**Background**
Owners of dark Edwardian bedroom furniture need a wardrobe that matches it: moulded cornice, pale inlay, a full-length mirror on a door, and a drawer below for linen. The houses have narrow stairs and small bedrooms, and owners take the wardrobe with them when they move.

**Goals**
- Hang 30 kg of clothes. A coat on its hanger is 530 mm wide over the sleeves and up to 1,100 mm long from hook to hem. Whatever carries the clothes may sag by 5 mm at most.
- Stand 10 kg of shoes below the clothes.
- Let a person 1.75 m tall see themselves from head to foot.
- Hold 10 kg of linen in a drawer that opens at least 300 mm, with a pull of 50 N at most anywhere in its travel.
- Lock both door and drawer with one key.

**Constraints**
- Volume: 120 a year.
- Overall height at most 2,200 mm, width at most 1,400 mm.
- Overall depth at most 600 mm, cornice and handles included; the bedroom door swings past at that line.
- A bed stands 600 mm in front of the wardrobe's face. The open wardrobe door must clear it.
- Mass at most 110 kg. It must come apart for the stairs without cutting or breaking joints, and no section may be longer than 1,600 mm.
- It must stand unaided with the door and the loaded drawer fully open and no clothes inside. It must also allow fixing to wall studs at 400 mm centres.
- Indoor use at 35 to 65% relative humidity. Door and drawer must not bind over that range.
- Broken mirror glass must hold together.

The designer's answer:

## What the room and the coats fix

Two rows of coats side by side need 2 × 530 = 1,060 mm. With 18 mm ends, a carcase 1,150 wide has 1,114 inside. The crown moulding stands out 58 a side, so the whole is 1,266 wide.

The carcase is 520 deep, or 578 with the crown. The rail sits 1,290 above the bottom of the cupboard, which leaves a 1,100 coat clear of the floor.

A mirror must reach from half eye height to midway between eyes and crown. For a person of 1.75 m with eyes at 1.63 m, that is 815 to 1,690 mm above the floor.

## Choices weighed

| Question | Alternative | Why it loses | Taken |
|---|---|---|---|
| Which way coats hang | One rail across | 530 for the coat, 28 for front and back and 16 for the catch behind the door make 574. That leaves 26 for a cornice | Two tubes, front to back |
| Doors | Two doors | At 575 each they clear the bed by about 25 mm, but they split the mirror or put it off centre, and leave only a thin back to stop racking | One centre door, 498 wide, between fixed fronts |
| Sections | Cupboard and cornice in one | At 1,553 long it passes, but laid on its side on a landing it rests on a glued moulding | Base, cupboard, cornice |
| Wide panels | Solid wood | A 509 mm end moves about 6 mm between dry and damp (0.24% per 1% moisture, over 5%) | Plywood |
| Drawer running | Steel ball slides | They pull more lightly, but show in the open drawer and take about 25 mm of its width | Wooden runners with PTFE tape |

## A carcase that stays square without a full door

The fixed fronts are 324 wide and 22 thick. Glued to ends, top and floor, they brace the cupboard. Each has a solid jamb 20 wide at the door, so that hinge screws, bolt and keeper sit in solid wood. An 8 mm banding covers the joint between jamb and plywood. It leaves the joint bare for 49 mm between the two inlaid fields and 14 mm at each end, where the stain must hide it.

Top and floor are housed 9 mm deep in the ends. Pine blocks under the cupboard drop into the corners of the base with 1 mm of play, and four screws through the floor tie the two. The cornice drops over four more blocks.

## Hanging weight on short tubes

The tubes are brass, 19 × 1.5, and 473.5 long. I size them for 30 kg, all in the middle of one tube. Sag = 294 × 473.5³ / (48 × 110,000 × 3,180) = 1.9 mm. Stress = 294 × 473.5 / 4 / 335 = 104 MPa, which drawn tube carries. Sockets hold them to the fixed fronts and to a batten tenoned into the ends. Two hooks fit between the rows of hangers.

## A mirror that hangs on three hinges

The door frame has 67 mm stiles and an arched top rail, joined by mortise and tenon. The glass shows 364 × 1,254, has 3 mm of room all round, stands on two setting blocks and is held by ten wedges. The door weighs about 12 kg, of which the glass is 7. Butt hinges rated at 10 kg a pair are used in threes.

A ring turns a tongue behind the left jamb. The tongue rides up a ramp on the keeper and draws the door against its stop. A steel pin stops the tongue at a quarter turn.

## A wide drawer that must not tip or jam

The drawer is 1,016 wide and 470 deep, and runs between guides. Kickers above hold its tail down. The pine sides have 4 mm above them to swell. A turnbutton inside the back meets a block behind the upper front rail and stops the drawer 310 mm out; held level, it lets the drawer come right out. It swings on a bolt through the back, with 26 mm of its length above the bolt and 46 below, so that it hangs upright by itself. A locknut holds it there with 0.5 mm of play.

## Materials and processes at 120 a year

No mould or special tooling pays at this number, so everything but the laser-cut wreaths suits saws, routers and stock cutters.

| Pieces | Material | Process | What it asks of the shape |
|---|---|---|---|
| Door frame, jambs, pilasters, facings, drawer front, frieze, batten | Mahogany | Planed, sawn, routed | Round-ended mortises |
| Plinth front and sides, nosings, crown | Mahogany | Routed, mitred | Profiles open to the cutter |
| Ends, fronts, top, floor, backs, backboard | Mahogany-faced plywood | Routed from sheet | Stock thicknesses, housings half the thickness at most |
| Drawer bottom | Plywood | Routed from sheet | Plain rectangle |
| Drawer sides and back, plinth and cornice backs, case rails, blocks, wedges | Pine | Sawn, routed dovetails | Sockets wider than the cutter |
| Runners, kickers, guides, stops, turnbutton | Beech | Sawn; runners and kickers lapped | Bare faces for glue and tape |
| Bandings, stringing | Maple veneer, 1 mm | Sawn strip, mitred | One width for each frame |
| Wreaths | Maple veneer, 1 mm | Laser cut | One connected piece |
| Hanging tubes | Brass C260 | Drawn tube, sawn | Straight, plain ends |

Bought: mirror, hinges, locks keyed alike, handles, ring catch, tube sockets, hooks, PTFE tape, screws, and the turnbutton's bolt and locknut.

## Order of assembly

1. Glue up the plinth and the drawer case. Add tape, case back and waist moulding, then fix the plinth.
2. Glue jambs, edgings and inlay to the fixed fronts.
3. Glue up the cupboard. The tubes go into the batten's sockets before the fronts close on them. Add the locating blocks.
4. Glue up cornice, drawer and door, with the turnbutton's bolt set in the drawer back in epoxy. Fit lock, mirror and backboard to the door.
5. Slide the drawer into the base. From above, hang the turnbutton on its bolt and run on the locknut, leaving 0.5 mm of play. Lower the cupboard and drive the four tie screws.
6. Hang the door. Set the tongue to its keeper from behind, then screw on the back.
7. Drop on the cornice.

## Check against the brief

| Target | Verdict |
|---|---|
| 2,200 × 1,400 × 600 mm | Met: 1,975 × 1,266 × 578 |
| 110 kg | Met: 98.5 kg, summed over the pieces |
| Comes apart, sections up to 1,600 mm | Met: four screws part it into three; the longest is 1,421 over its blocks |
| 30 kg of clothes, 5 mm sag | Met: with it all on one tube, the tube sags 1.9 mm and the batten under 1 |
| Coats 530 wide, 1,100 long | Met: 7 mm to the end panel, 1,281 from top of tube to floor |
| 10 kg of shoes | Met: the 18 mm floor sags under 2 mm |
| Mirror from 815 to 1,690 mm | Met: glass shows from 502 to 1,756 |
| Drawer holds 10 kg, opens 300 mm | Met: with the linen spread out, the 6 mm bottom sags about 1 mm; it opens 310 |
| Pull of 50 N | Not shown with both handles pulled evenly: the sum below gives 39 to 46 N fully out, but on an assumed friction, to be tested. Missed with one handle: 60 to 80 N |
| Door clears the bed at 600 mm | Met: it reaches out 503 |
| Stands unaided | Met: about 78 kg × 0.24 m holds with 184 Nm; door and drawer tip with about 42 Nm |
| Studs at 400 | Met: two holes 800 apart through batten and back |
| No binding at 35–65% | Met if made at mid moisture: the drawer front grows 236 × 0.24% × 2.5 = 1.4 mm into a 2 mm gap, the door 0.8 into 2 |
| Glass holds together | Met: safety-backed |
| One key | Met: locks keyed alike |
| 120 a year | Met by the processes above |

The drawer pull is the main trade-off. Drawer and linen weigh about 18 kg, or 177 N. At 336 mm out, their centre would lie 118 mm in front of the tape and the tail would be held 130 mm behind its front end. The rubbing forces would add up to 177 × (1 + 2 × 118/130) ≈ 500 N, so friction of 0.10 to 0.12 would give 50 to 60 N. At 300 mm out it is 35 to 42 N. The drawer therefore stops at 310 mm: 177 × (1 + 2 × 92/156) ≈ 386 N, or 39 to 46 N of pull. That is with both handles pulled evenly; one alone, 274 mm off the middle, presses the drawer against its guides and takes more: 39 / (1 − 2 × 0.10 × 274/156) = 60 N, or 80 N at a friction of 0.12. This miss is open: the drawer needs a single handle in the middle, and the friction of pine on the tape must be measured before release.

A turnbutton held upright by a tight screw would need tightening after some years; once slack, it could turn level and let the loaded drawer fall on someone's feet. This one needs no friction to stay up: its weight lies 10 mm below the bolt, and the nylon ring in the locknut keeps the nut from working off.

One other weak spot remains. The short stringing on the drawer front is glued across the grain and may open at its ends. Those two strips must still be changed to maple cut across its grain, so that they move with the front.

design.py (build123d, millimetres) builds the pieces and their assembly, and ends with product, the parts list, where each made piece names the folder of its shop programs. Its other words: bodies: what moves as one, the first standing still; joins: how the copies of a body hold; joints: a tree, each at 0 in the pose drawn; after: joints that move first; holds_by: the pair that keeps a setting, or hand, or load; flexible: thin and springy; stops: copies that meet at the end of a range; followers: pushed along until they touch; order: each copy with the way it comes from, and how far; show: about six seconds of the product at work; comes_out: pulls right out; pushed: stays until it is moved on; carries: the load of its use; yearly: how many are made in a year; spec: the ratings, loads, sizes and flows of such a product; turn: leaves its place by turning. Part 1 of 2:

FILE: design.py
"""Inlaid mahogany wardrobe with a mirror door and a drawer, in three stacked sections: base, cupboard and cornice."""
import math
from functools import cache

from build123d import *


# Carcase. The show face lies at y = 0. Wide panels are mahogany-faced plywood, lipped with solid wood where an edge shows
# Sharp edges of the wood are eased with sandpaper, and drawn sharp
WIDTH, DEPTH = 1150, 520
STOCK = 22  # fronts, door frame, rails, plinth and frieze
PLY, BACK = 18, 6  # ends, top and floor; backs and drawer bottom
HOUSING, TONGUE, LEDGE = 9, 8.5, 12  # depth of a housing, the tongue in it, width of a rebate
LAP = STOCK / 2  # depth of the rebates in fronts, pilasters and rails
FIT, GAP = 0.2, 2  # room for glue, and in slip fits; gap round door and drawer
INSIDE = WIDTH / 2 - PLY  # from the middle to an end's inner face
REAR = DEPTH - BACK  # inner face of the backs

# Base
PLINTH_H, PLINTH_OUT = 146, 12
REEDS, REED_R = 3, 3  # rounded steps on the plinth's top edge
CASE_Z, WAIST_Z = 138, 438  # bottom and top of the drawer case
CASE_H = WAIST_Z - CASE_Z
PILASTER, OPENING_H = 66, 240
OPENING_W = WIDTH - 2 * PILASTER
DRAWER_Z = CASE_Z + STOCK
KICKER_Z = DRAWER_Z + OPENING_H
RAIL_W, RUNNER_W, GUIDE = 70, 50, 18
STOP = (60, 40, 16)
GLUE_BLOCK = (25, 25, 70)
SLIDE = 0.5  # play of what runs or slips in wood
BLOCK = (50, 90, WAIST_Z - KICKER_Z - STOCK - SLIDE)  # locating block
BLOCK_PLAY, BLOCK_LEAD, BLOCK_HOLES = 1, 6, (-22, 22)  # its play a side, its lead-in, its two screws
TIE_X, TIE_IN = INSIDE - BLOCK_PLAY - BLOCK[0] / 2, BLOCK_PLAY + BLOCK[1] / 2  # screws that tie the sections
TIE_Y = (STOCK + TIE_IN, REAR - TIE_IN)
PLINTH_IN = WIDTH / 2 + PLINTH_OUT - STOCK
NOSING_W, NOSING_H, NOSING_R = 11, 9, 4  # waist moulding, and the bead under the frieze

# Drawer
GLIDE = (12, 470, 0.5)  # PTFE tape on runners, kickers and guides
DRAWER_W, DRAWER_H, DRAWER_D = OPENING_W - 2 * (GLIDE[2] + SLIDE), OPENING_H - GAP, 470
SWELL, DRAWER_LEAD = 4, 2  # room above the pine sides, which swell by up to 2.6; lead-in round the back
SIDE_Z = (GLIDE[2], OPENING_H - GLIDE[2] - SWELL)  # lower and upper edge of sides and back
STOP_X, STOP_Y = DRAWER_W / 2 - STOP[0], DRAWER_D + STOP[1] / 2
SIDE_T, DRAWER_BACK_T = 12, 16
SIDE_L = DRAWER_D - STOCK - DRAWER_BACK_T  # between the shoulders
BUTTON, BUTTON_Z = (18, 72, 25), SIDE_Z[1] - 15  # a turnbutton inside the back meets the travel stop; held level, it frees the drawer
BUTTON_UP = 26  # from its pivot to its top; the longer end below keeps it upright
BUTTON_END = (BUTTON[1] - BUTTON_UP, BUTTON[0] / 2)  # a lower corner, down and across from the pivot
BUTTON_SWING = math.degrees(math.atan2(*BUTTON_END) + math.asin((OPENING_H + LAP - BUTTON_Z) / math.hypot(*BUTTON_END)))  # until that corner meets the upper rear rail, with the drawer shut
BUTTON_BOLT = (5, 50, 16)  # M5: diameter, length, thread
DRAWER_OUT = 310  # further out, the pull would pass 50 N
TRAVEL_STOP = (60, SIDE_L - SLIDE - BUTTON[2] - (RAIL_W - LEDGE) - DRAWER_OUT, LAP)  # glued behind the upper front rail, under its ledge
TAILS, TAIL_PITCH, TAIL_W, TAIL_L, TAIL_T, TAIL_ANGLE = 5, 46, 38, 12, 7, 8  # lap dovetails
TAIL_Z = [DRAWER_H / 2 + (k - (TAILS - 1) / 2) * TAIL_PITCH for k in range(TAILS)]
PIN_R, SOCKET_R = 2, 4.5  # the cutters' radii in a dovetail
GROOVE_Z, GROOVE = 16, SIDE_T - TAIL_T  # for the bottom
HANDLE_X, HANDLE_Z, POST_PITCH = 274, 128, 68
POSTS = [s * HANDLE_X + t * POST_PITCH / 2 for s in (-1, 1) for t in (-1, 1)]
ROSE_D, DOOR_ROSE_D, ROSE_H = 24, 27, 5
POST_BALL, POST_OUT, POST_COLLAR = 11, 7, 8  # the ball stands POST_OUT above the rose
POST_D, POST_L, POST_THREAD = 5, 35, 12  # M5
BAIL_D, BAIL_SWELL, PIVOT_PLAY = 4.5, 6.5, 0.3  # thickness at the pivots and in the middle
BAIL_PIN, BAIL_NECK, BAIL_ANGLE = 10, 3, 85
BAIL_X = POST_PITCH / 2 + BAIL_PIN / 2
BAIL_R = (BAIL_X - BAIL_PIN) / math.sin(math.radians(BAIL_ANGLE)) - BAIL_NECK
BAIL_DROP = (BAIL_NECK + BAIL_R) * (1 - math.cos(math.radians(BAIL_ANGLE)))
BAIL_SWING = math.degrees(math.asin((ROSE_H + POST_OUT - BAIL_SWELL / 2) / BAIL_DROP))  # until it lies on the drawer front

# Cupboard
CUPBOARD_H, FRONT_W = 1390, 324
CORNICE_Z = WAIST_Z + CUPBOARD_H
FRONT_X = WIDTH / 2 - FRONT_W  # inner edge of a fixed front
JAMB, JAMB_LAP, JAMB_Y = 20, 6, 7  # solid inner edge of a fixed front; the joint lies under the banding, and laps behind the plywood
EDGING, LIPPING = 3, 6  # solid strips on the fronts' outer edges, and on floor and top
DOOR_STOP, STOP_GAP = 12, (-42, 14)  # the lip that the door shuts on, and its gap about the spindle
RELIEF = 1  # floor and top stand clear of the door's back, so that it can't bind at the hinges
BATTEN_H, BATTEN_R, TUBE_X, TUBE_Z = 70, 4, 285, 1290  # two hanging tubes, front to back
TUBE_D, TUBE_WALL, TUBE_L = 19, 1.5, REAR - PLY - STOCK - SLIDE
FLANGE_D, FLANGE_T, COLLAR_D, COLLAR_H, FLANGE_HOLES = 42, 3, 23, 14, (-16, 16)  # socket for 19 mm tube
HOOKS, HOOK_D, HOOK_THREAD = (-35, 35), 5, 15  # between the two rows of hangers
WALL_X, WALL_HOLE = (-400, 400), 5.5  # holes through batten and back for two wall screws, to suit studs at 400

# Door. Heights on it count from its lower edge.
DOOR_W, DOOR_H, DOOR_Z = 2 * (FRONT_X - GAP), CUPBOARD_H - 2 * GAP, WAIST_Z + GAP
STILE, BOTTOM_RAIL, TOP_RAIL = 67, 62, 118
SIGHT_W, SIGHT_H = DOOR_W - 2 * STILE, DOOR_H - BOTTOM_RAIL - TOP_RAIL  # the opening, to the arch's shoulders
ARCH_RISE, ARCH_R, SHOULDER_R = 48, 190, 118
ARCH_ANGLE = math.degrees(math.acos(1 - ARCH_RISE / (ARCH_R + SHOULDER_R)))
CHAMFER, LIP = 6, 8
REBATE, TENON_T, TENON_L = 9, 7, 24
GLASS_T, GLASS_LAP, BEVEL_W, BEVEL_T = 6, 6, 20, 2
GLASS_Y = LIP - BEVEL_T * (1 - GLASS_LAP / BEVEL_W)  # the bevel bears on the lip
WEDGE_L, WEDGE_W, WEDGE_T = 40, 10, (2, 6)
SETTING = (60, 12, REBATE - GLASS_LAP)  # two flat blocks carry the glass
BACKBOARD_T, BACKBOARD_LAP, BACKBOARD_EDGE = 4, 28, 9
BACKBOARD_W, BACKBOARD_H = SIGHT_W + 2 * BACKBOARD_LAP, SIGHT_H + ARCH_RISE + 2 * BACKBOARD_LAP
BACKBOARD_SCREWS = [(s * (BACKBOARD_W / 2 - BACKBOARD_EDGE), BOTTOM_RAIL + 60 + 275 * k) for s in (-1, 1) for k in range(5)]
HINGE_Z = [DOOR_H / 2 + 620 * k for k in (-1, 0, 1)]

# Loose-pin butt hinge 60 x 40
HINGE_L = 60  # length of the leaves along the pin
HINGE_W = 40  # width, open flat
HINGE_T = 1.5  # leaf thickness
HINGE_K = 6.5  # knuckle diameter
HINGE_PIN = 3.5  # pin diameter
HINGE_N = 3  # knuckles
HINGE_HOLE = 4  # screw hole
HINGE_SINK = 7.4  # countersink diameter
HINGE_HX = 13  # holes from the pin's axis
HINGE_HY = [-21, 0, 21]  # holes along the pin, from the middle
HINGE_TIP_D = 6.5  # tip diameter
HINGE_TIP_H = 1.9  # tip height
HINGE_TIP_R = 0.4  # tip's rounding
HINGE_X, HINGE_Y = FRONT_X - GAP / 2, -HINGE_K / 2 - FIT  # the pin's axis
RECESS, RECESS_R = (HINGE_K - GAP) / 2, 2.25  # a leaf is let in so deep; the round corners lie behind it
RECESS_Y = HINGE_Y + HINGE_W / 2 + RECESS_R

# Ring catch, bought as a set
CATCH_IN, CATCH_Z = 26, 687
CATCH_X = CATCH_IN - DOOR_W / 2
PLATE_T, PLATE_W, PLATE_H, PLATE_END_R, PLATE_SCREWS = 2, 36, 106, 9, (40, -38)
KNOB_BALL, KNOB_OUT, KNOB_COLLAR, KNOB_PIN_Z = 16, 9, 12, -2
KNOB_PIN, KNOB_PIN_L = 2, 14  # slotted spring pin
SPINDLE_D, SPINDLE_FLATS, SPINDLE_END = 8, 6, 16  # M8 with two flats
TURN_PLAY = 0.3  # of the spindle in backplate and tongue
WASHER_T, WAVE_GAP = 1.6, 0.7  # the tongue slides on the flats, so the nut sets the wave washer's squeeze
TONGUE_Y = STOCK + WASHER_T + WAVE_GAP
SPINDLE_L = ROSE_H + PLATE_T + STOCK  # to the flats' shoulder
CATCH_T, CATCH_W, CATCH_L = 3, 16, 34  # tongue, to the centre of its round end
CATCH_TURN = 90
STOP_PIN, STOP_PIN_L, STOP_PIN_IN, STOP_PIN_HOLE = 4, 20, 14, 4.1  # the open tongue meets it
STOP_PIN_X, STOP_PIN_Z = (CATCH_W + STOP_PIN) / 2, -24  # from the spindle
KEEPER_W, KEEPER_H, KEEPER_RAMP, KEEPER_LUG, KEEPER_SCREWS = 24, 26, (10, 1.5), 4, [(18, -11), (18, 2)]
KEEPER_T = TONGUE_Y - STOCK  # the tongue wipes on it and draws the door to its stop
RING_ROD, RING_TAIL, RING_STEM, RING_BEAD = 5, 3.5, 15, 7
RING_TOP, RING_FLANK, RING_FOOT = 7, 40, 10.5  # radii of the pear-shaped loop
RING_ANGLE = math.degrees(math.asin((RING_FLANK - RING_FOOT) / (RING_FLANK - RING_TOP)))
RING_DROP = RING_STEM + RING_TOP + (RING_FLANK - RING_TOP) * math.cos(math.radians(RING_ANGLE)) + RING_FOOT
RING_SWING = (-math.degrees(math.asin((ROSE_H + KNOB_OUT - RING_ROD / 2) / RING_DROP)), 107)  # from the backplate to the end of the knob's slot

# Cut lever locks, let into the inner faces of door and drawer
KEY_Z, DRAWER_BACKSET = 29, 16  # the door's keyhole above the spindle; the drawer's below its top edge
KEY_D, KEY_BIT, KEYHOLE_D, KEYHOLE_W, KEYHOLE_L = 4, 9.5, 5.5, 3, 9
RIM_W, RIM_T = 1, 4  # thread escutcheon in the drawer's keyhole
LOCK_W, LOCK_T, LOCK_TAIL, LOCK_PLATE_W, LOCK_PLATE_T = 26, 8, 17, 44, 1.5
BOLT_W, BOLT_T, THROW, LOCK_R = 14, 4, 8, 3.5
BOLT_Y, BOLT_PLAY, LOCK_WALL, KEY_T = 17.5, 1.5, 1.2, 2.4
TALON = 6.5  # from the key to the bolt's tail
BIT_SWEEP = math.sqrt(KEY_BIT ** 2 + (KEY_T / 2) ** 2 - TALON ** 2)  # the bit meets and leaves the tail so far from the key
BOLT_NOTCH, KEYHOLE_DEPTH = STOCK - BOLT_Y + BOLT_T / 2 + BOLT_PLAY, STOCK - LOCK_T + SLIDE

# Cornice
CORNICE_H, CROWN_H, CROWN_OUT = 147, 68, 58
CROWN_STEPS = [(4, 0), (4, 7), (8, 7), (8, 10), (26, 27), (31, 27), (31, 37), (35, 37), (35, 40), (45, 49), (57, 61), (CROWN_OUT, 61)]  # out, up
COVE_R, OGEE_R = 22, 20
FRIEZE_H = CORNICE_H - CROWN_H - NOSING_H  # the part that shows
TOP_TIES = [(s * (TIE_X + PLY - STOCK), y) for s in (-1, 1) for y in (TIE_Y[0], DEPTH - STOCK - TIE_IN)]
TIES = [(s * TIE_X, y) for s in (-1, 1) for y in TIE_Y]

VENEER, INLAY_PLAY, INLAY_R = 1, 0.15, 0.55
BAND, STRING, EDGE_STRING, MARGIN, STRING_IN = 8, 3, 5, 14, 4
UPPER_FIELD, LOWER_FIELD = (FRONT_W - 2 * MARGIN, 417, BAND), (FRONT_W - 2 * MARGIN, 896, BAND)
UPPER_Z, LOWER_Z = CUPBOARD_H - MARGIN - UPPER_FIELD[1] / 2, MARGIN + LOWER_FIELD[1] / 2
DOOR_FIELD = (DOOR_W - 2 * (MARGIN - 1), DOOR_H - 2 * (MARGIN - 1), BAND)
DRAWER_FIELD = (DRAWER_W, DRAWER_H - GAP, EDGE_STRING)
FRIEZE_FIELD = (WIDTH - 2 * STRING_IN, FRIEZE_H - 2 * STRING_IN, STRING)
WREATH_Z = 1065  # the lower knot
STEM, STEM_W = [(50, 50), (145, 80), (50, 50)], 1.8
LEAF_PAIRS, LEAF_ANGLES = [(8 + 20.2 * k, (20, 5.6)) for k in range(12)] + [(266, (12, 3.6))], (-25, 35)  # along the stem, size
RIBBON_W, KNOT_D, BOW_D = 3.2, 6, 11
BOW_LOOP = [(200, -7), (9.5, -230), (90, 13)]
BOW_RIBBON = [(60, 15), (12, 170), (40, 10), (9, -125), (30, 15), (4, -130), (5, 110), (8, -40), (3.5, 110), (3, -110), (6, 60)]
STALK = [(70, -30)]

# Wood screws: diameter, length; their sizes
TIE_SCREW, CLEAT_SCREW, BLOCK_SCREW, HINGE_SCREW = (4, 50), (4, 40), (4, 30), (3.5, 20)
BACK_SCREW, SMALL_SCREW, LOCK_SCREW, PLATE_SCREW = (3, 25), (3, 16), (2.5, 12), (2.9, 13)
CASE_END_SCREWS, END_SCREWS, DECK_SCREWS = (50, 150, 245), [135 + 270 * k for k in range(5)], (-350, 0, 350)  # through the backs
CASE_BACK_HOLES, BACK_HOLES = ([(s * (INSIDE + LEDGE / 2), z) for s in (-1, 1) for z in row] for row in (CASE_END_SCREWS, END_SCREWS))
BACK_HOLES += [(x, z) for x in DECK_SCREWS for z in (PLY / 2, CUPBOARD_H - PLY / 2)]
PILOT = {5: 3.5, 4: 2.8, 3.5: 2.5, 3: 2.1, 2.9: 2.1, 2.5: 1.8}

UP, DOWN, FRONT, BEHIND, RIGHT, LEFT = (0, 0, 1), (0, 0, -1), (0, -1, 0), (0, 1, 0), (1, 0, 0), (-1, 0, 0)


# Features that many pieces share

def span(size, middle=0):
    return middle - size / 2, middle + size / 2


def board(x, y, z, mode=Mode.ADD):
    """A squared piece of wood between two limits on each axis."""
    with Locations((x[0], y[0], z[0])):
        Box(x[1] - x[0], y[1] - y[0], z[1] - z[0], align=Align.MIN, mode=mode)


def rebate(x, y, z):
    board(x, y, z, Mode.SUBTRACT)


def holes(points, face, d, depth):
    with Locations(*[Plane(p, z_dir=face) for p in points]):
        Hole(d / 2, depth)


def pilots(points, face, screw, through=0):
    holes(points, face, PILOT[screw[0]], screw[1] - through + 1)


def countersinks(points, face, screw):
    with Locations(*[Plane(p, z_dir=face) for p in points]):
        CounterSinkHole(screw[0] / 2 + 0.25, screw[0], counter_sink_angle=90)


def mitre(*ends):
    """Mitres a length that lies along x, with the carcase's corners at these x; an end at 0 is the piece's left."""
    for x in ends:
        split(bisect_by=Plane((x, 0, 0), z_dir=(-1 if x > 0 else 1, -1, 0)))


def handed(part, side):
    return part if side > 0 else mirror(part, Plane.YZ)


def path(start, heading, steps):
    """A smooth line of straights (a length) and arcs (radius, degrees to the left)."""
    at, way = Vector(start), Vector(1, 0).rotate(Axis.Z, heading)
    with BuildLine() as line:
        for step in steps:
            edge = JernArc(at, way, *step) if isinstance(step, tuple) else Line(at, at + way * step)
            at, way = edge @ 1, edge % 1
    return line.wire()


def inlay_groove(field, x, z):
    """The recess for a frame of strips in a show face, centred on x, z."""
    w, h, strip = field
    with BuildPart() as groove:
        with BuildSketch(Plane.XZ), Locations((x, z)):
            RectangleRounded(w + 2 * INLAY_PLAY, h + 2 * INLAY_PLAY, INLAY_R)
            Rectangle(w - 2 * (strip + INLAY_PLAY), h - 2 * (strip + INLAY_PLAY), mode=Mode.SUBTRACT)
        extrude(amount=-VENEER)
    return groove.part


def keyhole(grow=0):
    with BuildSketch() as hole:
        Circle(KEYHOLE_D / 2 + grow)
        with Locations((0, -KEYHOLE_L / 2)):
            SlotCenterToCenter(KEYHOLE_L, KEYHOLE_W + 2 * grow, rotation=90)
    return hole.sketch


def lock_screws(backset):
    """Across and along the bolt, from the key."""
    return [(s * (LOCK_PLATE_W / 2 - 4), z) for s in (-1, 1) for z in (backset - 8, 9 - LOCK_TAIL)]


def lock_recess(backset):
    """Room for the plate and the case of a lock whose key lies at the origin and whose bolt goes up."""
    with BuildPart() as room:
        for wide, tail, deep in ((LOCK_PLATE_W + FIT, LOCK_TAIL + FIT, LOCK_PLATE_T), (LOCK_W + 1, LOCK_W / 2 + 2, LOCK_T + FIT)):
            with BuildSketch(Plane.XZ.offset(-STOCK)), Locations((0, -tail)):
                RectangleRounded(wide, tail + backset + 10, LOCK_R, align=(Align.CENTER, Align.MIN))
            extrude(amount=deep)
    return room.part


def hinge_recesses(x, z):
    """Recesses in the edge at x; each leaf bears on their ends."""
    with BuildPart() as room:
        with BuildSketch(Plane.YZ.offset(x)), Locations(*[(0, z + h) for h in HINGE_Z]):
            RectangleRounded(2 * RECESS_Y, HINGE_L + FIT, RECESS_R)
        extrude(amount=RECESS, both=True)
    return room.part


def hinge_screws(x, z):
    return [(x, HINGE_Y + HINGE_HX, z + h + k) for h in HINGE_Z for k in HINGE_HY]


def make_block(size):
    with BuildPart() as block:
        Box(*size, align=(Align.CENTER, Align.CENTER, Align.MIN))
    return block.part


def make_screwed_block(size):
    with BuildPart() as block:
        add(make_block(size))
        countersinks([(0, 0, size[2])], UP, BLOCK_SCREW)
    return block.part


# Plinth

def plinth_board(x):
    step = PLINTH_OUT / REEDS
    with BuildPart() as plinth:
        board(x, (-PLINTH_OUT, STOCK - PLINTH_OUT), (0, PLINTH_H))
        rebate(x, (0, STOCK), (CASE_Z, PLINTH_H))  # the case sits in it
        noses = [(-PLINTH_OUT + k * step, PLINTH_H - (REEDS - 1 - k) * step) for k in range(REEDS)]
        for y, z in noses[:-1]:
            rebate(x, (-PLINTH_OUT, y + step), (z, PLINTH_H))
        fillet([e for e in plinth.edges().filter_by(Axis.X) if (round(e.center().Y), round(e.center().Z)) in noses], REED_R)
    return plinth.part


def make_plinth_front():
    with BuildPart() as front:
        add(plinth_board(span(WIDTH + 2 * PLINTH_OUT)))
        mitre(*span(WIDTH))
    return front.part


def make_plinth_side(side):
    with BuildPart() as plinth:
        add(plinth_board((-PLINTH_OUT, DEPTH)))
        mitre(0)
        rebate((DEPTH - PLY, DEPTH), (0, STOCK), (0, PLINTH_H))  # for the back rail
    return handed(plinth.part, side)


def make_plinth_back():
    return make_block((WIDTH, PLY, CASE_Z))


def make_cleat():
    with BuildPart() as cleat:
        board(span(2 * (PLINTH_IN - TIE_X)), (STOCK - PLINTH_OUT, DEPTH - PLY), (0, STOCK))
        countersinks([(0, y, 0) for y in TIE_Y], DOWN, CLEAT_SCREW)
    return cleat.part


# Drawer case

def end_panel(high, housings, screws):
    """A right-hand end, its inner face at x = 0; housings: where each tongue starts, and its thickness."""
    with BuildPart() as end:
        board((0, PLY), (LAP, DEPTH), (0, high))
        rebate((0, LEDGE), (REAR, DEPTH), (0, high))
        for z, tongue in housings:
            rebate((0, HOUSING), (0, DEPTH), (z, z + tongue + FIT))
        pilots([(LEDGE / 2, REAR, z) for z in screws], BEHIND, BACK_SCREW, BACK)
    return end.part


def make_case_end(side):
    return handed(end_panel(CASE_H, [(0, LAP), (KICKER_Z + LAP - CASE_Z, LAP)], CASE_END_SCREWS), side)


def make_case_rail():
    with BuildPart() as rail:
        board(span(2 * (INSIDE + TONGUE)), (0, RAIL_W), (0, LAP))
        board(span(2 * INSIDE), (0, RAIL_W - LEDGE), (LAP, STOCK))  # the runners lap onto the ledge behind
        holes([(s * TIE_X, TIE_IN, STOCK) for s in (-1, 1)], UP, PILOT[4], STOCK)
        pilots([(x, REAR - STOP_Y, STOCK) for x in (-STOP_X, STOP_X)], UP, BLOCK_SCREW, STOP[2])  # used in the lower rear rail
    return rail.part


def make_runner():
    between = REAR - STOCK - 2 * RAIL_W
    with BuildPart() as runner:
        board(span(RUNNER_W), span(between), (0, LAP))
        board(span(RUNNER_W), span(between + 2 * (LEDGE - FIT)), (LAP, STOCK))
    return runner.part


def make_guide():
    return make_block((GUIDE, REAR - STOCK - 2, GUIDE))


def make_pilaster():
    with BuildPart() as pilaster:
        board((-PILASTER, 0), (0, STOCK), span(CASE_H))
        rebate((-PLY, 0), (LAP, STOCK), span(CASE_H))
    return pilaster.part


def make_lower_facing():
    return make_block((OPENING_W, STOCK, STOCK))

def make_upper_facing():
    with BuildPart() as facing:
        board(span(OPENING_W), (0, STOCK), (0, WAIST_Z - KICKER_Z))
        with BuildSketch(Plane.XZ.offset(-STOCK)):
            RectangleRounded(BOLT_W + 2 * LOCK_R, 2 * THROW, LOCK_R)  # for the bolt
        extrude(amount=BOLT_NOTCH, mode=Mode.SUBTRACT)
    return facing.part


def make_back(high, screws, wall=()):
    with BuildPart() as back:
        add(make_block((2 * (INSIDE + LEDGE - FIT), BACK, high)))
        countersinks([(x, BACK / 2, z) for x, z in screws], BEHIND, BACK_SCREW)
        for x in wall:
            holes([(x, BACK / 2, TUBE_Z)], BEHIND, WALL_HOLE, BACK)
    return back.part


def nosing(x, ends):
    with BuildPart() as strip:
        board(x, (-NOSING_W, 0), span(NOSING_H))
        fillet(strip.edges().filter_by(Axis.X).group_by(Axis.Y)[0], NOSING_R)
        mitre(*ends)
    return strip.part


def make_front_nosing():
    return nosing(span(WIDTH + 2 * NOSING_W), span(WIDTH))


def make_side_nosing():
    return nosing((-NOSING_W, DEPTH), [0])

# Drawer

def drawer_end(thick, z):
    """Front or back, its inner face at y = thick, with the dovetails' sockets and the groove for the bottom."""
    reach = TAIL_T + SOCKET_R
    with BuildPart() as end:
        board(span(DRAWER_W), (0, thick), z)
        with BuildSketch(Plane.XZ.offset(TAIL_L - thick)), Locations(*[(x, h) for x in span(DRAWER_W) for h in TAIL_Z]):
            RectangleRounded(2 * reach, TAIL_W + FIT, SOCKET_R)
        extrude(amount=-TAIL_L, taper=TAIL_ANGLE, mode=Mode.SUBTRACT)
        mouths = end.edges().group_by(Axis.Y)[-1]
        fillet([e for e in mouths if 0.1 < DRAWER_W / 2 - abs(e.center().X) < reach], PIN_R)
        rebate(span(DRAWER_W), (thick - GROOVE, thick), (GROOVE_Z, GROOVE_Z + BACK + FIT))
    return end.part


def make_drawer_front():
    key_z = DRAWER_H - DRAWER_BACKSET
    with BuildPart() as front:
        add(drawer_end(STOCK, (GAP, DRAWER_H)))
        with BuildSketch(Plane.XZ), Locations((0, (DRAWER_H + GAP) / 2)):
            Rectangle(*DRAWER_FIELD[:2])
            Rectangle(*[size - 2 * EDGE_STRING for size in DRAWER_FIELD[:2]], mode=Mode.SUBTRACT)
        extrude(amount=-VENEER, mode=Mode.SUBTRACT)  # the stringing runs along its edges
        holes([(x, 0, HANDLE_Z) for x in POSTS], FRONT, POST_D + 0.5, STOCK)
        add(Pos(0, 0, key_z) * lock_recess(DRAWER_BACKSET), mode=Mode.SUBTRACT)
        pilots([(x, STOCK, key_z + z) for x, z in lock_screws(DRAWER_BACKSET)], BEHIND, LOCK_SCREW)
        extrude(Pos(0, 0, key_z) * (Plane.XZ * keyhole(RIM_W)), -KEYHOLE_DEPTH, mode=Mode.SUBTRACT)
    return front.part


def make_drawer_back():
    with BuildPart() as back:
        add(drawer_end(DRAWER_BACK_T, SIDE_Z))
        chamfer(back.faces().sort_by(Axis.Y)[0].edges(), DRAWER_LEAD)
        holes([(0, DRAWER_BACK_T, BUTTON_Z)], BEHIND, BUTTON_BOLT[0] + FIT, DRAWER_BACK_T)
    return back.part


def make_drawer_side():
    """Its outer face lies at x = 0."""
    with BuildPart() as side:
        with BuildSketch(Plane.YZ) as outline:
            with Locations((0, SIDE_Z[0])):
                Rectangle(SIDE_L, SIDE_Z[1] - SIDE_Z[0], align=(Align.CENTER, Align.MIN))
            for s in (-1, 1):
                with Locations(*[(s * (SIDE_L + TAIL_L) / 2, z) for z in TAIL_Z]):
                    Trapezoid(TAIL_W, TAIL_L, 90 - TAIL_ANGLE, rotation=90 * s)
            fillet([v for v in outline.vertices() if abs(abs(v.X) - SIDE_L / 2) < 0.1 and SIDE_Z[0] + 0.1 < v.Y < SIDE_Z[1] - 0.1], PIN_R)
        extrude(amount=SIDE_T)
        for y in (-SIDE_L / 2 - TAIL_L, SIDE_L / 2):
            rebate((TAIL_T, SIDE_T), (y, y + TAIL_L), (0, DRAWER_H))  # the shoulder covers the sockets' round ends
        rebate((TAIL_T, SIDE_T), span(SIDE_L), (GROOVE_Z, GROOVE_Z + BACK + FIT))
    return side.part


def make_drawer_bottom():
    return make_block((DRAWER_W - 2 * (TAIL_T + SLIDE), SIDE_L + 2 * (GROOVE - SLIDE), BACK))


def make_turnbutton():
    """Its pivot lies at the origin, above its middle."""
    with BuildPart() as button:
        add(Pos(0, BUTTON_UP - BUTTON[1] / 2) * make_block(BUTTON))
        holes([(0, 0, BUTTON[2])], UP, BUTTON_BOLT[0] + SLIDE, BUTTON[2])
    return button.part


# Bought brasswork, darkened where it shows. Round pieces stand on z = 0 with their show side up.

def turned(outline):
    with BuildPart() as piece:
        revolve(Plane.XZ * outline, Axis.Z)
    return piece.part


def rose_outline(d, bore):
    """A rounded rim, and a low dome inside it."""
    r = d / 2
    with BuildSketch() as outline:
        with BuildLine():
            Polyline((r - 4, 2.5), (r - 2, 2.5))
            RadiusArc((r - 2, 2.5), (r, 0.5), 2)
            Polyline((r, 0.5), (r, 0), (bore / 2, 0), (bore / 2, ROSE_H), (r - 7.5, ROSE_H))
            RadiusArc((r - 7.5, ROSE_H), (r - 4, 2.5), 4)
        make_face()
    return outline.sketch


def make_drawer_rose():
    return turned(rose_outline(ROSE_D, POST_D + FIT))


def make_door_rose():
    return turned(rose_outline(DOOR_ROSE_D, SPINDLE_D + FIT))


def ball_outline(ball, out, collar, shank, long):
    """A ball on a collar, with its shank below z = 0."""
    with BuildSketch() as outline:
        with Locations((0, out)):
            Circle(ball / 2)
        Rectangle(collar, out, align=(Align.CENTER, Align.MIN))
        Polygon((0, -long), (shank / 2 - 0.6, -long), (shank / 2, 0.6 - long), (shank / 2, 0), (0, 0), align=None)
        split(bisect_by=Plane.YZ)
    return outline.sketch


def make_post():
    with BuildPart() as post:
        add(turned(ball_outline(POST_BALL, POST_OUT, POST_COLLAR, POST_D, POST_L)))
        holes([(0, 0, POST_OUT)], RIGHT, BAIL_D + PIVOT_PLAY, POST_BALL)
    return post.part


def make_knob():
    tip, slot = SPINDLE_L + SPINDLE_END, RING_ROD + PIVOT_PLAY
    with BuildPart() as knob:
        add(turned(ball_outline(KNOB_BALL, KNOB_OUT, KNOB_COLLAR, SPINDLE_D, tip)))
        with BuildSketch(Plane.XZ.offset(-KNOB_PIN_Z - RING_ROD)), Locations((0, KNOB_OUT - RING_ROD - slot / 2)):
            SlotOverall(2 * KNOB_BALL, slot, rotation=90, align=(Align.MIN, Align.CENTER))  # the ring's stem swings in it
        extrude(amount=KNOB_BALL, mode=Mode.SUBTRACT)
        holes([(0, KNOB_PIN_Z, KNOB_OUT)], RIGHT, KNOB_PIN, KNOB_BALL)
        for x in (-SPINDLE_D - SPINDLE_FLATS / 2, SPINDLE_FLATS / 2):
            rebate((x, x + SPINDLE_D), span(SPINDLE_D + 1), (-tip, -SPINDLE_L))
    return knob.part


def bent_rod(line, d):
    with BuildPart() as rod:
        with BuildSketch(Plane(line @ 0, z_dir=line % 0)):
            Circle(d / 2)
        sweep(path=line)
    return rod.part


def make_bail():
    """A swan neck at each pivot, and a bow that swells toward its middle."""
    neck = path((-BAIL_X, 0), 0, [BAIL_PIN, (BAIL_NECK, -BAIL_ANGLE)])
    bow = path(neck @ 1, -BAIL_ANGLE, [(BAIL_R, 2 * BAIL_ANGLE)])
    with BuildPart() as bail:
        add(bent_rod(neck, BAIL_D))
        mirror(about=Plane.YZ)
        for t in (k / 8 for k in range(9)):
            with BuildSketch(Plane(bow @ t, UP, bow % t)):
                Circle((BAIL_D + (BAIL_SWELL - BAIL_D) * math.sin(math.pi * t) ** 2) / 2)
        loft()
    return bail.part


def make_ring():
    """A closed loop under a beaded stem."""
    half = [(RING_FOOT, 90), (RING_FLANK, 90 - RING_ANGLE), (RING_TOP, RING_ANGLE)]
    with BuildPart() as ring:
        add(bent_rod(path((0, -RING_DROP), 0, half + half[::-1]), RING_ROD))
        add(bent_rod(path((0, RING_TAIL), -90, [RING_TAIL + RING_STEM - RING_ROD / 2]), RING_ROD))
        with Locations((0, RING_ROD / 2 - RING_STEM)):
            Sphere(RING_BEAD / 2)
        holes([(0, 0, 0)], RIGHT, KNOB_PIN + FIT, RING_ROD)
    return ring.part


def make_backplate():
    """A long oval with a rounded rim: two end radii and two flanks."""
    end_z, half = PLATE_H / 2 - PLATE_END_R, PLATE_W / 2 - PLATE_END_R
    flank = (end_z ** 2 + half ** 2) / (2 * half)
    angle = math.degrees(math.asin(end_z / flank))
    side = [(PLATE_END_R, 90 - angle), (flank + PLATE_END_R, 2 * angle), (PLATE_END_R, 90 - angle)]
    with BuildPart() as plate:
        with BuildSketch():
            add(Face(path((0, -PLATE_H / 2), 0, 2 * side)))
            Circle((SPINDLE_D + TURN_PLAY) / 2, mode=Mode.SUBTRACT)
            with Locations(*[(0, z) for z in PLATE_SCREWS]):
                Circle(1.6, mode=Mode.SUBTRACT)
            with Locations((0, KEY_Z)):
                add(keyhole(), mode=Mode.SUBTRACT)
        extrude(amount=PLATE_T)
        fillet(plate.faces().sort_by(Axis.Z)[-1].outer_wire().edges(), PLATE_T - 0.5)
    return plate.part


def make_escutcheon():
    with BuildPart() as rim:
        extrude(keyhole(RIM_W - FIT / 4) - keyhole(), -RIM_T)
    return rim.part


def make_tongue():
    with BuildPart() as tongue:
        with BuildSketch():
            with Locations((-CATCH_L / 2, 0)):
                SlotCenterToCenter(CATCH_L, CATCH_W)
            with BuildSketch(mode=Mode.SUBTRACT):
                Circle((SPINDLE_D + TURN_PLAY) / 2)
                Rectangle(SPINDLE_FLATS + TURN_PLAY, CATCH_W, mode=Mode.INTERSECT)
        extrude(amount=CATCH_T)
    return tongue.part


def make_keeper():
    """The tongue rides up its ramp and stops at its lug."""
    (ramp, rise), lug = KEEPER_RAMP, CATCH_W / 2
    with BuildPart() as keeper:
        with BuildSketch(Plane.YZ):
            Polygon((-KEEPER_H, 0), (lug, 0), (lug, KEEPER_T), (ramp - KEEPER_H, KEEPER_T), (-KEEPER_H, KEEPER_T - rise), align=None)
        extrude(amount=KEEPER_W)
        board((0, KEEPER_W), (lug, lug + KEEPER_LUG), (0, KEEPER_T + CATCH_T + 1))
        countersinks([(x, y, KEEPER_T) for x, y in KEEPER_SCREWS], UP, LOCK_SCREW)
    return keeper.part


def socket_outline():
    bore, collar, flange = (TUBE_D + FIT) / 2, COLLAR_D / 2, FLANGE_D / 2
    with BuildSketch() as outline:
        Polygon((bore, 0), (flange, 0), (flange, FLANGE_T), (collar, FLANGE_T), (collar, COLLAR_H), (bore, COLLAR_H), align=None)
        fillet([v for v in outline.vertices() if v.Y > 0 and v.X > bore + 1], 1)
    return outline.sketch


def make_tube_socket():
    with BuildPart() as socket:
        add(turned(socket_outline()))
        countersinks([(0, y, FLANGE_T) for y in FLANGE_HOLES], UP, SMALL_SCREW)
    return socket.part


# Inlay

def make_strip(field, upright):
    """One mitred side of a frame; its outer edge lies along x."""
    with BuildPart() as strip:
        with BuildSketch(Plane.XZ):
            Trapezoid(field[upright], field[2], 45, align=(Align.CENTER, Align.MIN))
        extrude(amount=-VENEER)
    return strip.part


def leaf(long, wide, grow):
    flank = (long ** 2 + wide ** 2) / (4 * wide)
    with BuildSketch() as blade:
        with Locations((0, flank - wide / 2)):
            Circle(flank + grow)
        with Locations((0, wide / 2 - flank)):
            Circle(flank + grow, mode=Mode.INTERSECT)
        fillet(blade.vertices(), INLAY_R + grow)
    return blade.sketch


def branch():
    """The right half of a wreath, from the lower knot: its stem, its ribbons, and each leaf's place and size."""
    stem = path((0, 0), 0, STEM)
    start = stem @ 1 + (2, 0)
    loop = path(start, 85, BOW_LOOP).order_edges()
    ribbons = [path((0, 0), -30, STALK), Wire(loop[:-1]), Wire(loop[-1]), path(start, -85, BOW_RIBBON)]
    leaves = []
    for along, size in LEAF_PAIRS:
        at, way = stem @ (along / stem.length), stem % (along / stem.length)
        leaves += [(Pos(at) * Rot(0, 0, math.degrees(math.atan2(way.Y, way.X)) + angle) * Pos(size[0] / 2 - 1, 0), size) for angle in LEAF_ANGLES]
    return stem, ribbons, leaves


@cache
def wreath(grow):
    """Two laurel branches under a ribbon bow."""
    stem, ribbons, leaves = branch()
    with BuildSketch() as half:
        add(Face(stem.offset_2d(STEM_W / 2 + grow)))
        for line in ribbons:
            add(Face(line.offset_2d(RIBBON_W / 2 + grow)))
        for place, size in leaves:
            add(place * leaf(*size, grow))
        split(bisect_by=Plane.YZ)
    with BuildSketch() as whole:
        add(half.sketch)
        mirror(about=Plane.YZ)
        Circle(KNOT_D / 2 + grow)
        with Locations(stem @ 1):
            Circle(BOW_D / 2 + grow)
    return whole.face()


def make_wreath():
    with BuildPart() as inlay:
        extrude(wreath(0), VENEER, dir=UP)
    return inlay.part


# Cupboard

def make_end(side):
    wide, high = PLY / 2 + FIT, BATTEN_H + FIT - 2 * BATTEN_R
    with BuildPart() as end:
        add(end_panel(CUPBOARD_H, [(PLY / 2, PLY / 2), (CUPBOARD_H - PLY, PLY / 2)], END_SCREWS))
        with BuildSketch(Plane.YZ), Locations((REAR - PLY - FIT, TUBE_Z + FIT / 2)):  # mortise for the batten, closed behind
            Rectangle(wide, high, align=(Align.MIN, Align.CENTER))
            with Locations(*[(0, z) for z in span(high)]):
                SlotOverall(wide + BATTEN_R, 2 * BATTEN_R, align=(Align.MIN, Align.CENTER))  # runs past the tenon's square corners
        extrude(amount=HOUSING, mode=Mode.SUBTRACT)
    return handed(end.part, side)


def deck(blocks):
    """The floor, or upside down the top: bare-faced tongues go into the ends, and locating blocks are screwed on outside."""
    with BuildPart() as panel:
        board(span(2 * INSIDE), (STOCK + LIPPING, REAR), (0, PLY))
        board(span(2 * (INSIDE + TONGUE)), (STOCK + LIPPING, REAR), (PLY / 2, PLY))
        pilots([(x, REAR, PLY / 2) for x in DECK_SCREWS], BEHIND, BACK_SCREW, BACK)
        pilots([(x, y + k, 0) for x, y in blocks for k in BLOCK_HOLES], DOWN, BLOCK_SCREW, BLOCK[2] + SLIDE)
    return panel.part


def make_floor():
    with BuildPart() as floor:
        add(deck(TIES))
        countersinks([(x, y, PLY) for x, y in TIES], UP, TIE_SCREW)
    return floor.part


def make_top():
    return deck(TOP_TIES)


def make_lipping():
    with BuildPart() as lipping:
        board(span(2 * INSIDE), (0, LIPPING), span(PLY))
        rebate(span(2 * FRONT_X), (0, RELIEF), span(PLY))
    return lipping.part


def make_locating_block():
    with BuildPart() as block:
        add(make_block(BLOCK))
        chamfer(block.edges().group_by(Axis.Z)[-1], BLOCK_LEAD)
        countersinks([(0, y, BLOCK[2]) for y in (*BLOCK_HOLES, 0)], UP, BLOCK_SCREW)  # a tie screw passes through the middle of the lower ones
    return block.part


def banding_grooves():
    return [inlay_groove(UPPER_FIELD, FRONT_W / 2, UPPER_Z), inlay_groove(LOWER_FIELD, FRONT_W / 2, LOWER_Z)]


@cache
def fixed_front():
    """The right-hand one, with the door's opening at x = 0."""
    with BuildPart() as front:
        board((JAMB, FRONT_W - EDGING), (0, STOCK), (0, CUPBOARD_H))
        rebate((0, JAMB + JAMB_LAP), (JAMB_Y, STOCK), (0, CUPBOARD_H))
        rebate((FRONT_W - PLY, FRONT_W), (LAP, STOCK), (0, CUPBOARD_H))
        pilots([(TUBE_X - FRONT_X, STOCK, TUBE_Z + z) for z in FLANGE_HOLES], BEHIND, SMALL_SCREW, FLANGE_T)
        add(banding_grooves(), mode=Mode.SUBTRACT)
        extrude(Pos(FRONT_W / 2, 0, WREATH_Z) * (Plane.XZ * wreath(0.1)), VENEER, dir=BEHIND, mode=Mode.SUBTRACT)
    return front.part


def make_front(side):
    return handed(fixed_front(), side)


def make_edging():
    return make_block((EDGING, LAP, CUPBOARD_H))


def jamb():
    """The right-hand one, with the door's opening at x = 0."""
    with BuildPart() as piece:
        board((0, JAMB), (0, STOCK), (0, CUPBOARD_H))
        board((0, JAMB + JAMB_LAP), (JAMB_Y, STOCK), (0, CUPBOARD_H))
        add(banding_grooves(), mode=Mode.SUBTRACT)
    return piece.part


def make_hinge_jamb():
    with BuildPart() as piece:
        add(jamb())
        add(hinge_recesses(0, GAP), mode=Mode.SUBTRACT)
        pilots(hinge_screws(RECESS, GAP), LEFT, HINGE_SCREW, HINGE_T)
    return piece.part


def make_catch_jamb():
    z = GAP + CATCH_Z
    with BuildPart() as piece:
        add(handed(jamb(), -1))
        for high in ((PLY + RELIEF, z + STOP_GAP[0]), (z + STOP_GAP[1], CUPBOARD_H - PLY - RELIEF)):
            board(span(2 * DOOR_STOP), (STOCK, STOCK + DOOR_STOP), high)
        with BuildSketch(Plane.YZ), Locations((BOLT_Y, z + KEY_Z)):
            SlotCenterToCenter(BOLT_W + 2, BOLT_T + 2 * BOLT_PLAY, rotation=90)  # for the bolt
        extrude(amount=-THROW, mode=Mode.SUBTRACT)
        pilots([(-x, STOCK, z + up) for x, up in KEEPER_SCREWS], BEHIND, LOCK_SCREW, KEEPER_T)
    return piece.part


def make_batten():
    with BuildPart() as batten:
        board(span(2 * INSIDE), (0, PLY), span(BATTEN_H))
        board(span(2 * (INSIDE + TONGUE)), (0, PLY / 2), span(BATTEN_H))
        fillet(batten.edges().filter_by(Axis.X).group_by(Axis.Y)[0], BATTEN_R)
        pilots([(s * TUBE_X, 0, z) for s in (-1, 1) for z in FLANGE_HOLES], FRONT, SMALL_SCREW, FLANGE_T)
        holes([(x, 0, 0) for x in HOOKS], FRONT, PILOT[HOOK_D], PLY)
        holes([(x, 0, 0) for x in WALL_X], FRONT, WALL_HOLE, PLY)
    return batten.part


def make_tube():
    with BuildPart() as tube:
        Cylinder(TUBE_D / 2, TUBE_L)
        Hole(TUBE_D / 2 - TUBE_WALL)
    return tube.part

# Door

def sight(grow):
    """The arched opening, grown all round; its shoulders lie at height 0."""
    x, arcs = SIGHT_W / 2 + grow, [(SHOULDER_R - grow, -ARCH_ANGLE), (ARCH_R + grow, 2 * ARCH_ANGLE), (SHOULDER_R - grow, -ARCH_ANGLE)]
    flat = x - (ARCH_R + SHOULDER_R) * math.sin(math.radians(ARCH_ANGLE))
    arch = path((x, grow), 180, [flat, *arcs, flat])
    with BuildSketch(Plane.XZ) as opening:
        with BuildLine():
            add(arch)
            Polyline((-x, grow), (-x, -SIGHT_H - grow), (x, -SIGHT_H - grow), (x, grow))
        make_face()
    return opening.sketch

def stile():
    """The right-hand one, its inner edge at x = 0: rebated, with an open mortise at each end."""
    with BuildPart() as piece:
        board((0, STILE), (0, STOCK), (0, DOOR_H))
        rebate((0, REBATE), (LIP, STOCK), (0, DOOR_H))
        with BuildSketch(Plane.XZ), Locations((-SIGHT_W / 2, BOTTOM_RAIL + SIGHT_H / 2)):
            Rectangle(SIGHT_W + 2 * CHAMFER, SIGHT_H + 2 * CHAMFER)
        extrude(amount=-CHAMFER, taper=45, mode=Mode.SUBTRACT)  # mason's mitres meet the rails' chamfers
        with BuildSketch(Plane.YZ):
            for z, rail in ((0, BOTTOM_RAIL), (DOOR_H, TOP_RAIL)):
                with Locations((LIP + (TENON_T + FIT) / 2, z)):
                    SlotCenterToCenter(2 * (rail - REBATE), TENON_T + FIT, rotation=90)
        extrude(amount=REBATE + TENON_L + SLIDE, mode=Mode.SUBTRACT)
        add(inlay_groove(DOOR_FIELD, -SIGHT_W / 2, DOOR_H / 2), mode=Mode.SUBTRACT)
        pilots([(x - SIGHT_W / 2, STOCK, z) for x, z in BACKBOARD_SCREWS if x > 0], BEHIND, SMALL_SCREW, BACKBOARD_T)
    return piece.part


def make_hinge_stile():
    with BuildPart() as piece:
        add(stile())
        add(hinge_recesses(STILE, 0), mode=Mode.SUBTRACT)
        pilots(hinge_screws(STILE - RECESS, 0), RIGHT, HINGE_SCREW, HINGE_T)
    return piece.part


def make_catch_stile():
    x, key_z = CATCH_IN - STILE, CATCH_Z + KEY_Z
    with BuildPart() as piece:
        add(handed(stile(), -1))
        holes([(x, 0, CATCH_Z)], FRONT, SPINDLE_D + SLIDE, STOCK)
        pilots([(x, 0, CATCH_Z + z) for z in PLATE_SCREWS], FRONT, PLATE_SCREW, PLATE_T + 1)
        add(Location((x, 0, key_z), (0, -90, 0)) * lock_recess(CATCH_IN), mode=Mode.SUBTRACT)
        pilots([(x - along, STOCK, key_z + across) for across, along in lock_screws(CATCH_IN)], BEHIND, LOCK_SCREW)
        holes([(x + STOP_PIN_X, STOCK, CATCH_Z + STOP_PIN_Z)], BEHIND, STOP_PIN_HOLE, STOP_PIN_IN)
        extrude(Pos(x, 0, key_z) * (Plane.XZ * keyhole()), -KEYHOLE_DEPTH, mode=Mode.SUBTRACT)
    return piece.part


def door_rail(z, shoulders):
    """A rail that spans these heights, with the arch's shoulders at that height."""
    with BuildPart() as rail:
        board(span(SIGHT_W), (0, LIP), z)
        extrude(Pos(0, 0, shoulders) * sight(0), LIP, dir=BEHIND, mode=Mode.SUBTRACT)
        outer = max(z, key=abs)
        chamfer([e for e in rail.edges().group_by(Axis.Y)[0] if abs(e.center().X) < SIGHT_W / 2 - 1 and abs(e.center().Z - outer) > 1], CHAMFER)
        behind = sorted((outer, math.copysign(REBATE, outer)))
        board(span(SIGHT_W + 2 * REBATE), (LIP, STOCK), behind)
        board(span(SIGHT_W + 2 * (REBATE + TENON_L)), (LIP, LIP + TENON_T), behind)
        extrude(Pos(0, LIP, shoulders) * sight(REBATE), STOCK, dir=BEHIND, mode=Mode.SUBTRACT)
        add(inlay_groove(DOOR_FIELD, 0, shoulders + TOP_RAIL - DOOR_H / 2), mode=Mode.SUBTRACT)
    return rail.part


def make_top_rail():
    return door_rail((0, TOP_RAIL), 0)


def make_bottom_rail():
    return door_rail((-BOTTOM_RAIL, 0), SIGHT_H)


def make_wedge():
    with BuildPart() as wedge:
        with BuildSketch(Plane.YZ):
            Polygon((0, 0), (WEDGE_W, 0), (WEDGE_W, WEDGE_T[1]), (0, WEDGE_T[0]), align=None)
        extrude(amount=WEDGE_L / 2, both=True)
    return wedge.part


def make_backboard():
    with BuildPart() as panel:
        add(make_block((BACKBOARD_W, BACKBOARD_T, BACKBOARD_H)))
        countersinks([(x, BACKBOARD_T / 2, z - BOTTOM_RAIL + BACKBOARD_LAP) for x, z in BACKBOARD_SCREWS], BEHIND, SMALL_SCREW)
    return panel.part


# Cornice

def make_frieze_front():
    with BuildPart() as frieze:
        board(span(WIDTH), (0, STOCK), (0, CORNICE_H))
        mitre(*span(WIDTH))
        add(inlay_groove(FRIEZE_FIELD, 0, NOSING_H + FRIEZE_H / 2), mode=Mode.SUBTRACT)
    return frieze.part


def make_frieze_side():
    with BuildPart() as frieze:
        board((0, DEPTH), (0, STOCK), span(CORNICE_H))
        mitre(0)
        rebate((DEPTH - STOCK, DEPTH), (LAP, STOCK), span(CORNICE_H))  # for the back rail
    return frieze.part


def make_cornice_back():
    return make_block((WIDTH - 2 * LAP, STOCK, CORNICE_H))


def crown(x, ends):
    """Fillets, a cove, a fascia and an ogee."""
    p = [(-out, up) for out, up in CROWN_STEPS]
    with BuildPart() as moulding:
        with BuildSketch(Plane.YZ.offset(x[0])):
            with BuildLine():
                Polyline(*p[10:], (-CROWN_OUT, CROWN_H), (0, CROWN_H), (0, 0), *p[:4])
                RadiusArc(p[3], p[4], -COVE_R)
                Polyline(*p[4:9])
                RadiusArc(p[8], p[9], OGEE_R)
                RadiusArc(p[9], p[10], -OGEE_R)
            make_face()
        extrude(amount=x[1] - x[0], dir=RIGHT)
        mitre(*ends)
    return moulding.part


def make_crown_front():
    return crown(span(WIDTH + 2 * CROWN_OUT), span(WIDTH))


def make_crown_side(side):
    return handed(crown((-CROWN_OUT, DEPTH), [0]), side)


# Other bought pieces

def make_mirror():
    with BuildPart() as glass:
        extrude(sight(GLASS_LAP), GLASS_T, dir=BEHIND)
        face = glass.faces().sort_by(Axis.Y)[0]
        chamfer(face.edges(), BEVEL_W, BEVEL_T, reference=face)
    return glass.part


def hinge_helper(side, knuckles):
    pitch = HINGE_L / HINGE_N
    with BuildPart() as leaf:
        with Locations((side * (HINGE_W + HINGE_K + 0.4) / 4, 0, HINGE_T / 2)):
            Box((HINGE_W - HINGE_K - 0.4) / 2, HINGE_L, HINGE_T)
        for k in knuckles:
            low = -HINGE_L / 2 + k * pitch + 0.1 * (k > 0)  # play between the knuckles
            high = -HINGE_L / 2 + (k + 1) * pitch - 0.1 * (k < HINGE_N - 1)
            with Locations((side * (HINGE_K + 0.4) / 4, (low + high) / 2, HINGE_T / 2)):
                Box(HINGE_K / 2 + 0.2, high - low, HINGE_T)
            with Locations(Location((0, (low + high) / 2, HINGE_K / 2), (90, 0, 0))):
                Cylinder(HINGE_K / 2, high - low)
        with Locations(Location((0, 0, HINGE_K / 2), (90, 0, 0))):
            Cylinder(HINGE_PIN / 2 + 0.05, HINGE_L, mode=Mode.SUBTRACT)
        with Locations(*[(side * HINGE_HX, y, HINGE_T) for y in HINGE_HY]):
            CounterSinkHole(HINGE_HOLE / 2, HINGE_SINK / 2, counter_sink_angle=90)
    return leaf.part


def make_hinge_fixed_leaf():
    with BuildPart() as tip:
        Cylinder(HINGE_TIP_D / 2, HINGE_TIP_H)
        fillet(tip.edges().filter_by(GeomType.CIRCLE), HINGE_TIP_R)
    with BuildPart() as leaf:
        add(hinge_helper(-1, range(0, HINGE_N, 2)))
        with Locations(Location((0, -(HINGE_L + HINGE_TIP_H) / 2, HINGE_K / 2), (90, 0, 0))):
            add(tip.part)
        with Locations(Location((0, -HINGE_L / 2 + 1.5, HINGE_K / 2), (90, 0, 0))):
            Cylinder(HINGE_PIN / 2 + 0.05, 4)  # the lower tip's plug, pressed in
    return leaf.part


def make_hinge_moving_leaf():
    return hinge_helper(1, range(1, HINGE_N, 2))


def make_hinge_pin():
    with BuildPart() as pin:
        with Locations(Location((0, (HINGE_L + HINGE_TIP_H) / 2, HINGE_K / 2), (90, 0, 0))):
            Cylinder(HINGE_TIP_D / 2, HINGE_TIP_H)
        fillet(pin.edges().filter_by(GeomType.CIRCLE), HINGE_TIP_R)
        with Locations(Location((0, 2.2, HINGE_K / 2), (90, 0, 0))):
            Cylinder(HINGE_PIN / 2, HINGE_L - 3.4)
    return pin.part


def make_lock_case(backset, turn=0):
    """The key lies on the y axis, and the bolt goes up; the keyhole is turned by so much."""
    cap, plate = STOCK - LOCK_T, STOCK - LOCK_PLATE_T
    with BuildPart() as case:
        board(span(LOCK_PLATE_W), (plate, STOCK), (-LOCK_TAIL, backset))
        fillet(case.edges().filter_by(Axis.Y).group_by(Axis.Z)[0], LOCK_R)
        board(span(LOCK_W), (cap, plate), (-LOCK_W / 2, backset))
        rebate(span(BOLT_W + FIT), span(BOLT_T + FIT, BOLT_Y), (backset - THROW - 4, backset))
        rebate(span(LOCK_W - 2 * LOCK_WALL), (cap + LOCK_WALL, plate), (LOCK_WALL - LOCK_W / 2, backset - 2))  # the levers are left out
        extrude(Plane.XZ.offset(-plate) * Rot(0, 0, turn) * keyhole(), plate - cap, mode=Mode.SUBTRACT)
        holes([(0, cap, 0)], FRONT, KEY_D + 0.1, LOCK_T)
        countersinks([(x, STOCK, z) for x, z in lock_screws(backset)], BEHIND, LOCK_SCREW)
    return case.part


def make_bolt():
    with BuildPart() as bolt:
        board(span(BOLT_W), span(BOLT_T, BOLT_Y), (-THROW - 4, 0))
    return bolt.part


def make_door_bolt():
    """The key's bit enters the notch in its tail and throws it."""
    y, side, head = span(BOLT_T, BOLT_Y), LOCK_W / 2 - LOCK_WALL - FIT, CATCH_IN - THROW - 4
    with BuildPart() as bolt:
        add(Pos(0, 0, CATCH_IN) * make_bolt())
        board((TALON, side), y, (-BIT_SWEEP - 3, head))
        board((0, side), y, (head, head + 2))
        rebate((TALON, KEY_BIT + SLIDE), y, (-BIT_SWEEP - FIT, BIT_SWEEP - THROW))
    return bolt.part


def make_key():
    with BuildPart() as key:
        with BuildSketch(Plane.XZ.offset(-STOCK)):
            Circle(KEY_D / 2)
        extrude(amount=STOCK + 14)
        with BuildSketch(), Locations((0, -19)):
            Ellipse(10, 7)
            Ellipse(7, 4, mode=Mode.SUBTRACT)
        with BuildSketch(), Locations((KEY_BIT / 2, BOLT_Y)):
            Rectangle(KEY_BIT, BOLT_T)
        extrude(amount=KEY_T / 2, both=True)
    return key.part


def spun(*points):
    with BuildSketch() as outline:
        Polygon(*points, align=None)
    return turned(outline.sketch)


def make_wood_screw(d, long):
    return spun((0, -long), (0.1, -long), (d / 2, 1.2 * d - long), (d / 2, -d / 2), (d, 0), (0, 0))


def make_round_head_screw(d, long):
    return spun((0, -long), (0.3, -long), (d / 2, 0.8 * d - long), (d / 2, 0), (2.75, 0), (2.75, 1.4), (1.8, 2.4), (0, 2.4))


def make_button_bolt():
    d, long, _ = BUTTON_BOLT
    return spun((0, -long), (d / 2 - 0.6, -long), (d / 2, 0.6 - long), (d / 2, 0), (6.5, 0), (6.5, 1), (4, 3), (0, 3))  # its square neck, pulled into the pine, is left out


def make_washer(bore, d, thick):
    return spun((bore / 2, 0), (d / 2, 0), (d / 2, thick), (bore / 2, thick))


def make_nut(d, flats, high, collar):
    with BuildPart() as nut:
        with BuildSketch():
            RegularPolygon(flats / 2, 6, major_radius=False)
        extrude(amount=high)
        Cylinder(flats / 2 - 0.5, high + collar, align=(Align.CENTER, Align.CENTER, Align.MIN))
        Hole(d / 2)
    return nut.part


def make_hook():
    with BuildPart() as hook:
        add(Rot(0, -90, 0) * bent_rod(path((-HOOK_THREAD, 0), 0, [40, (12, 110), 12]), HOOK_D))
        add(make_washer(HOOK_D - 1, 14, 2))
    return hook.part


def make_dowel_pin():
    with BuildPart() as pin:
        Cylinder(STOP_PIN / 2, STOP_PIN_L, align=(Align.CENTER, Align.CENTER, Align.MIN))
        chamfer(pin.edges().filter_by(GeomType.CIRCLE), 0.4)
    return pin.part
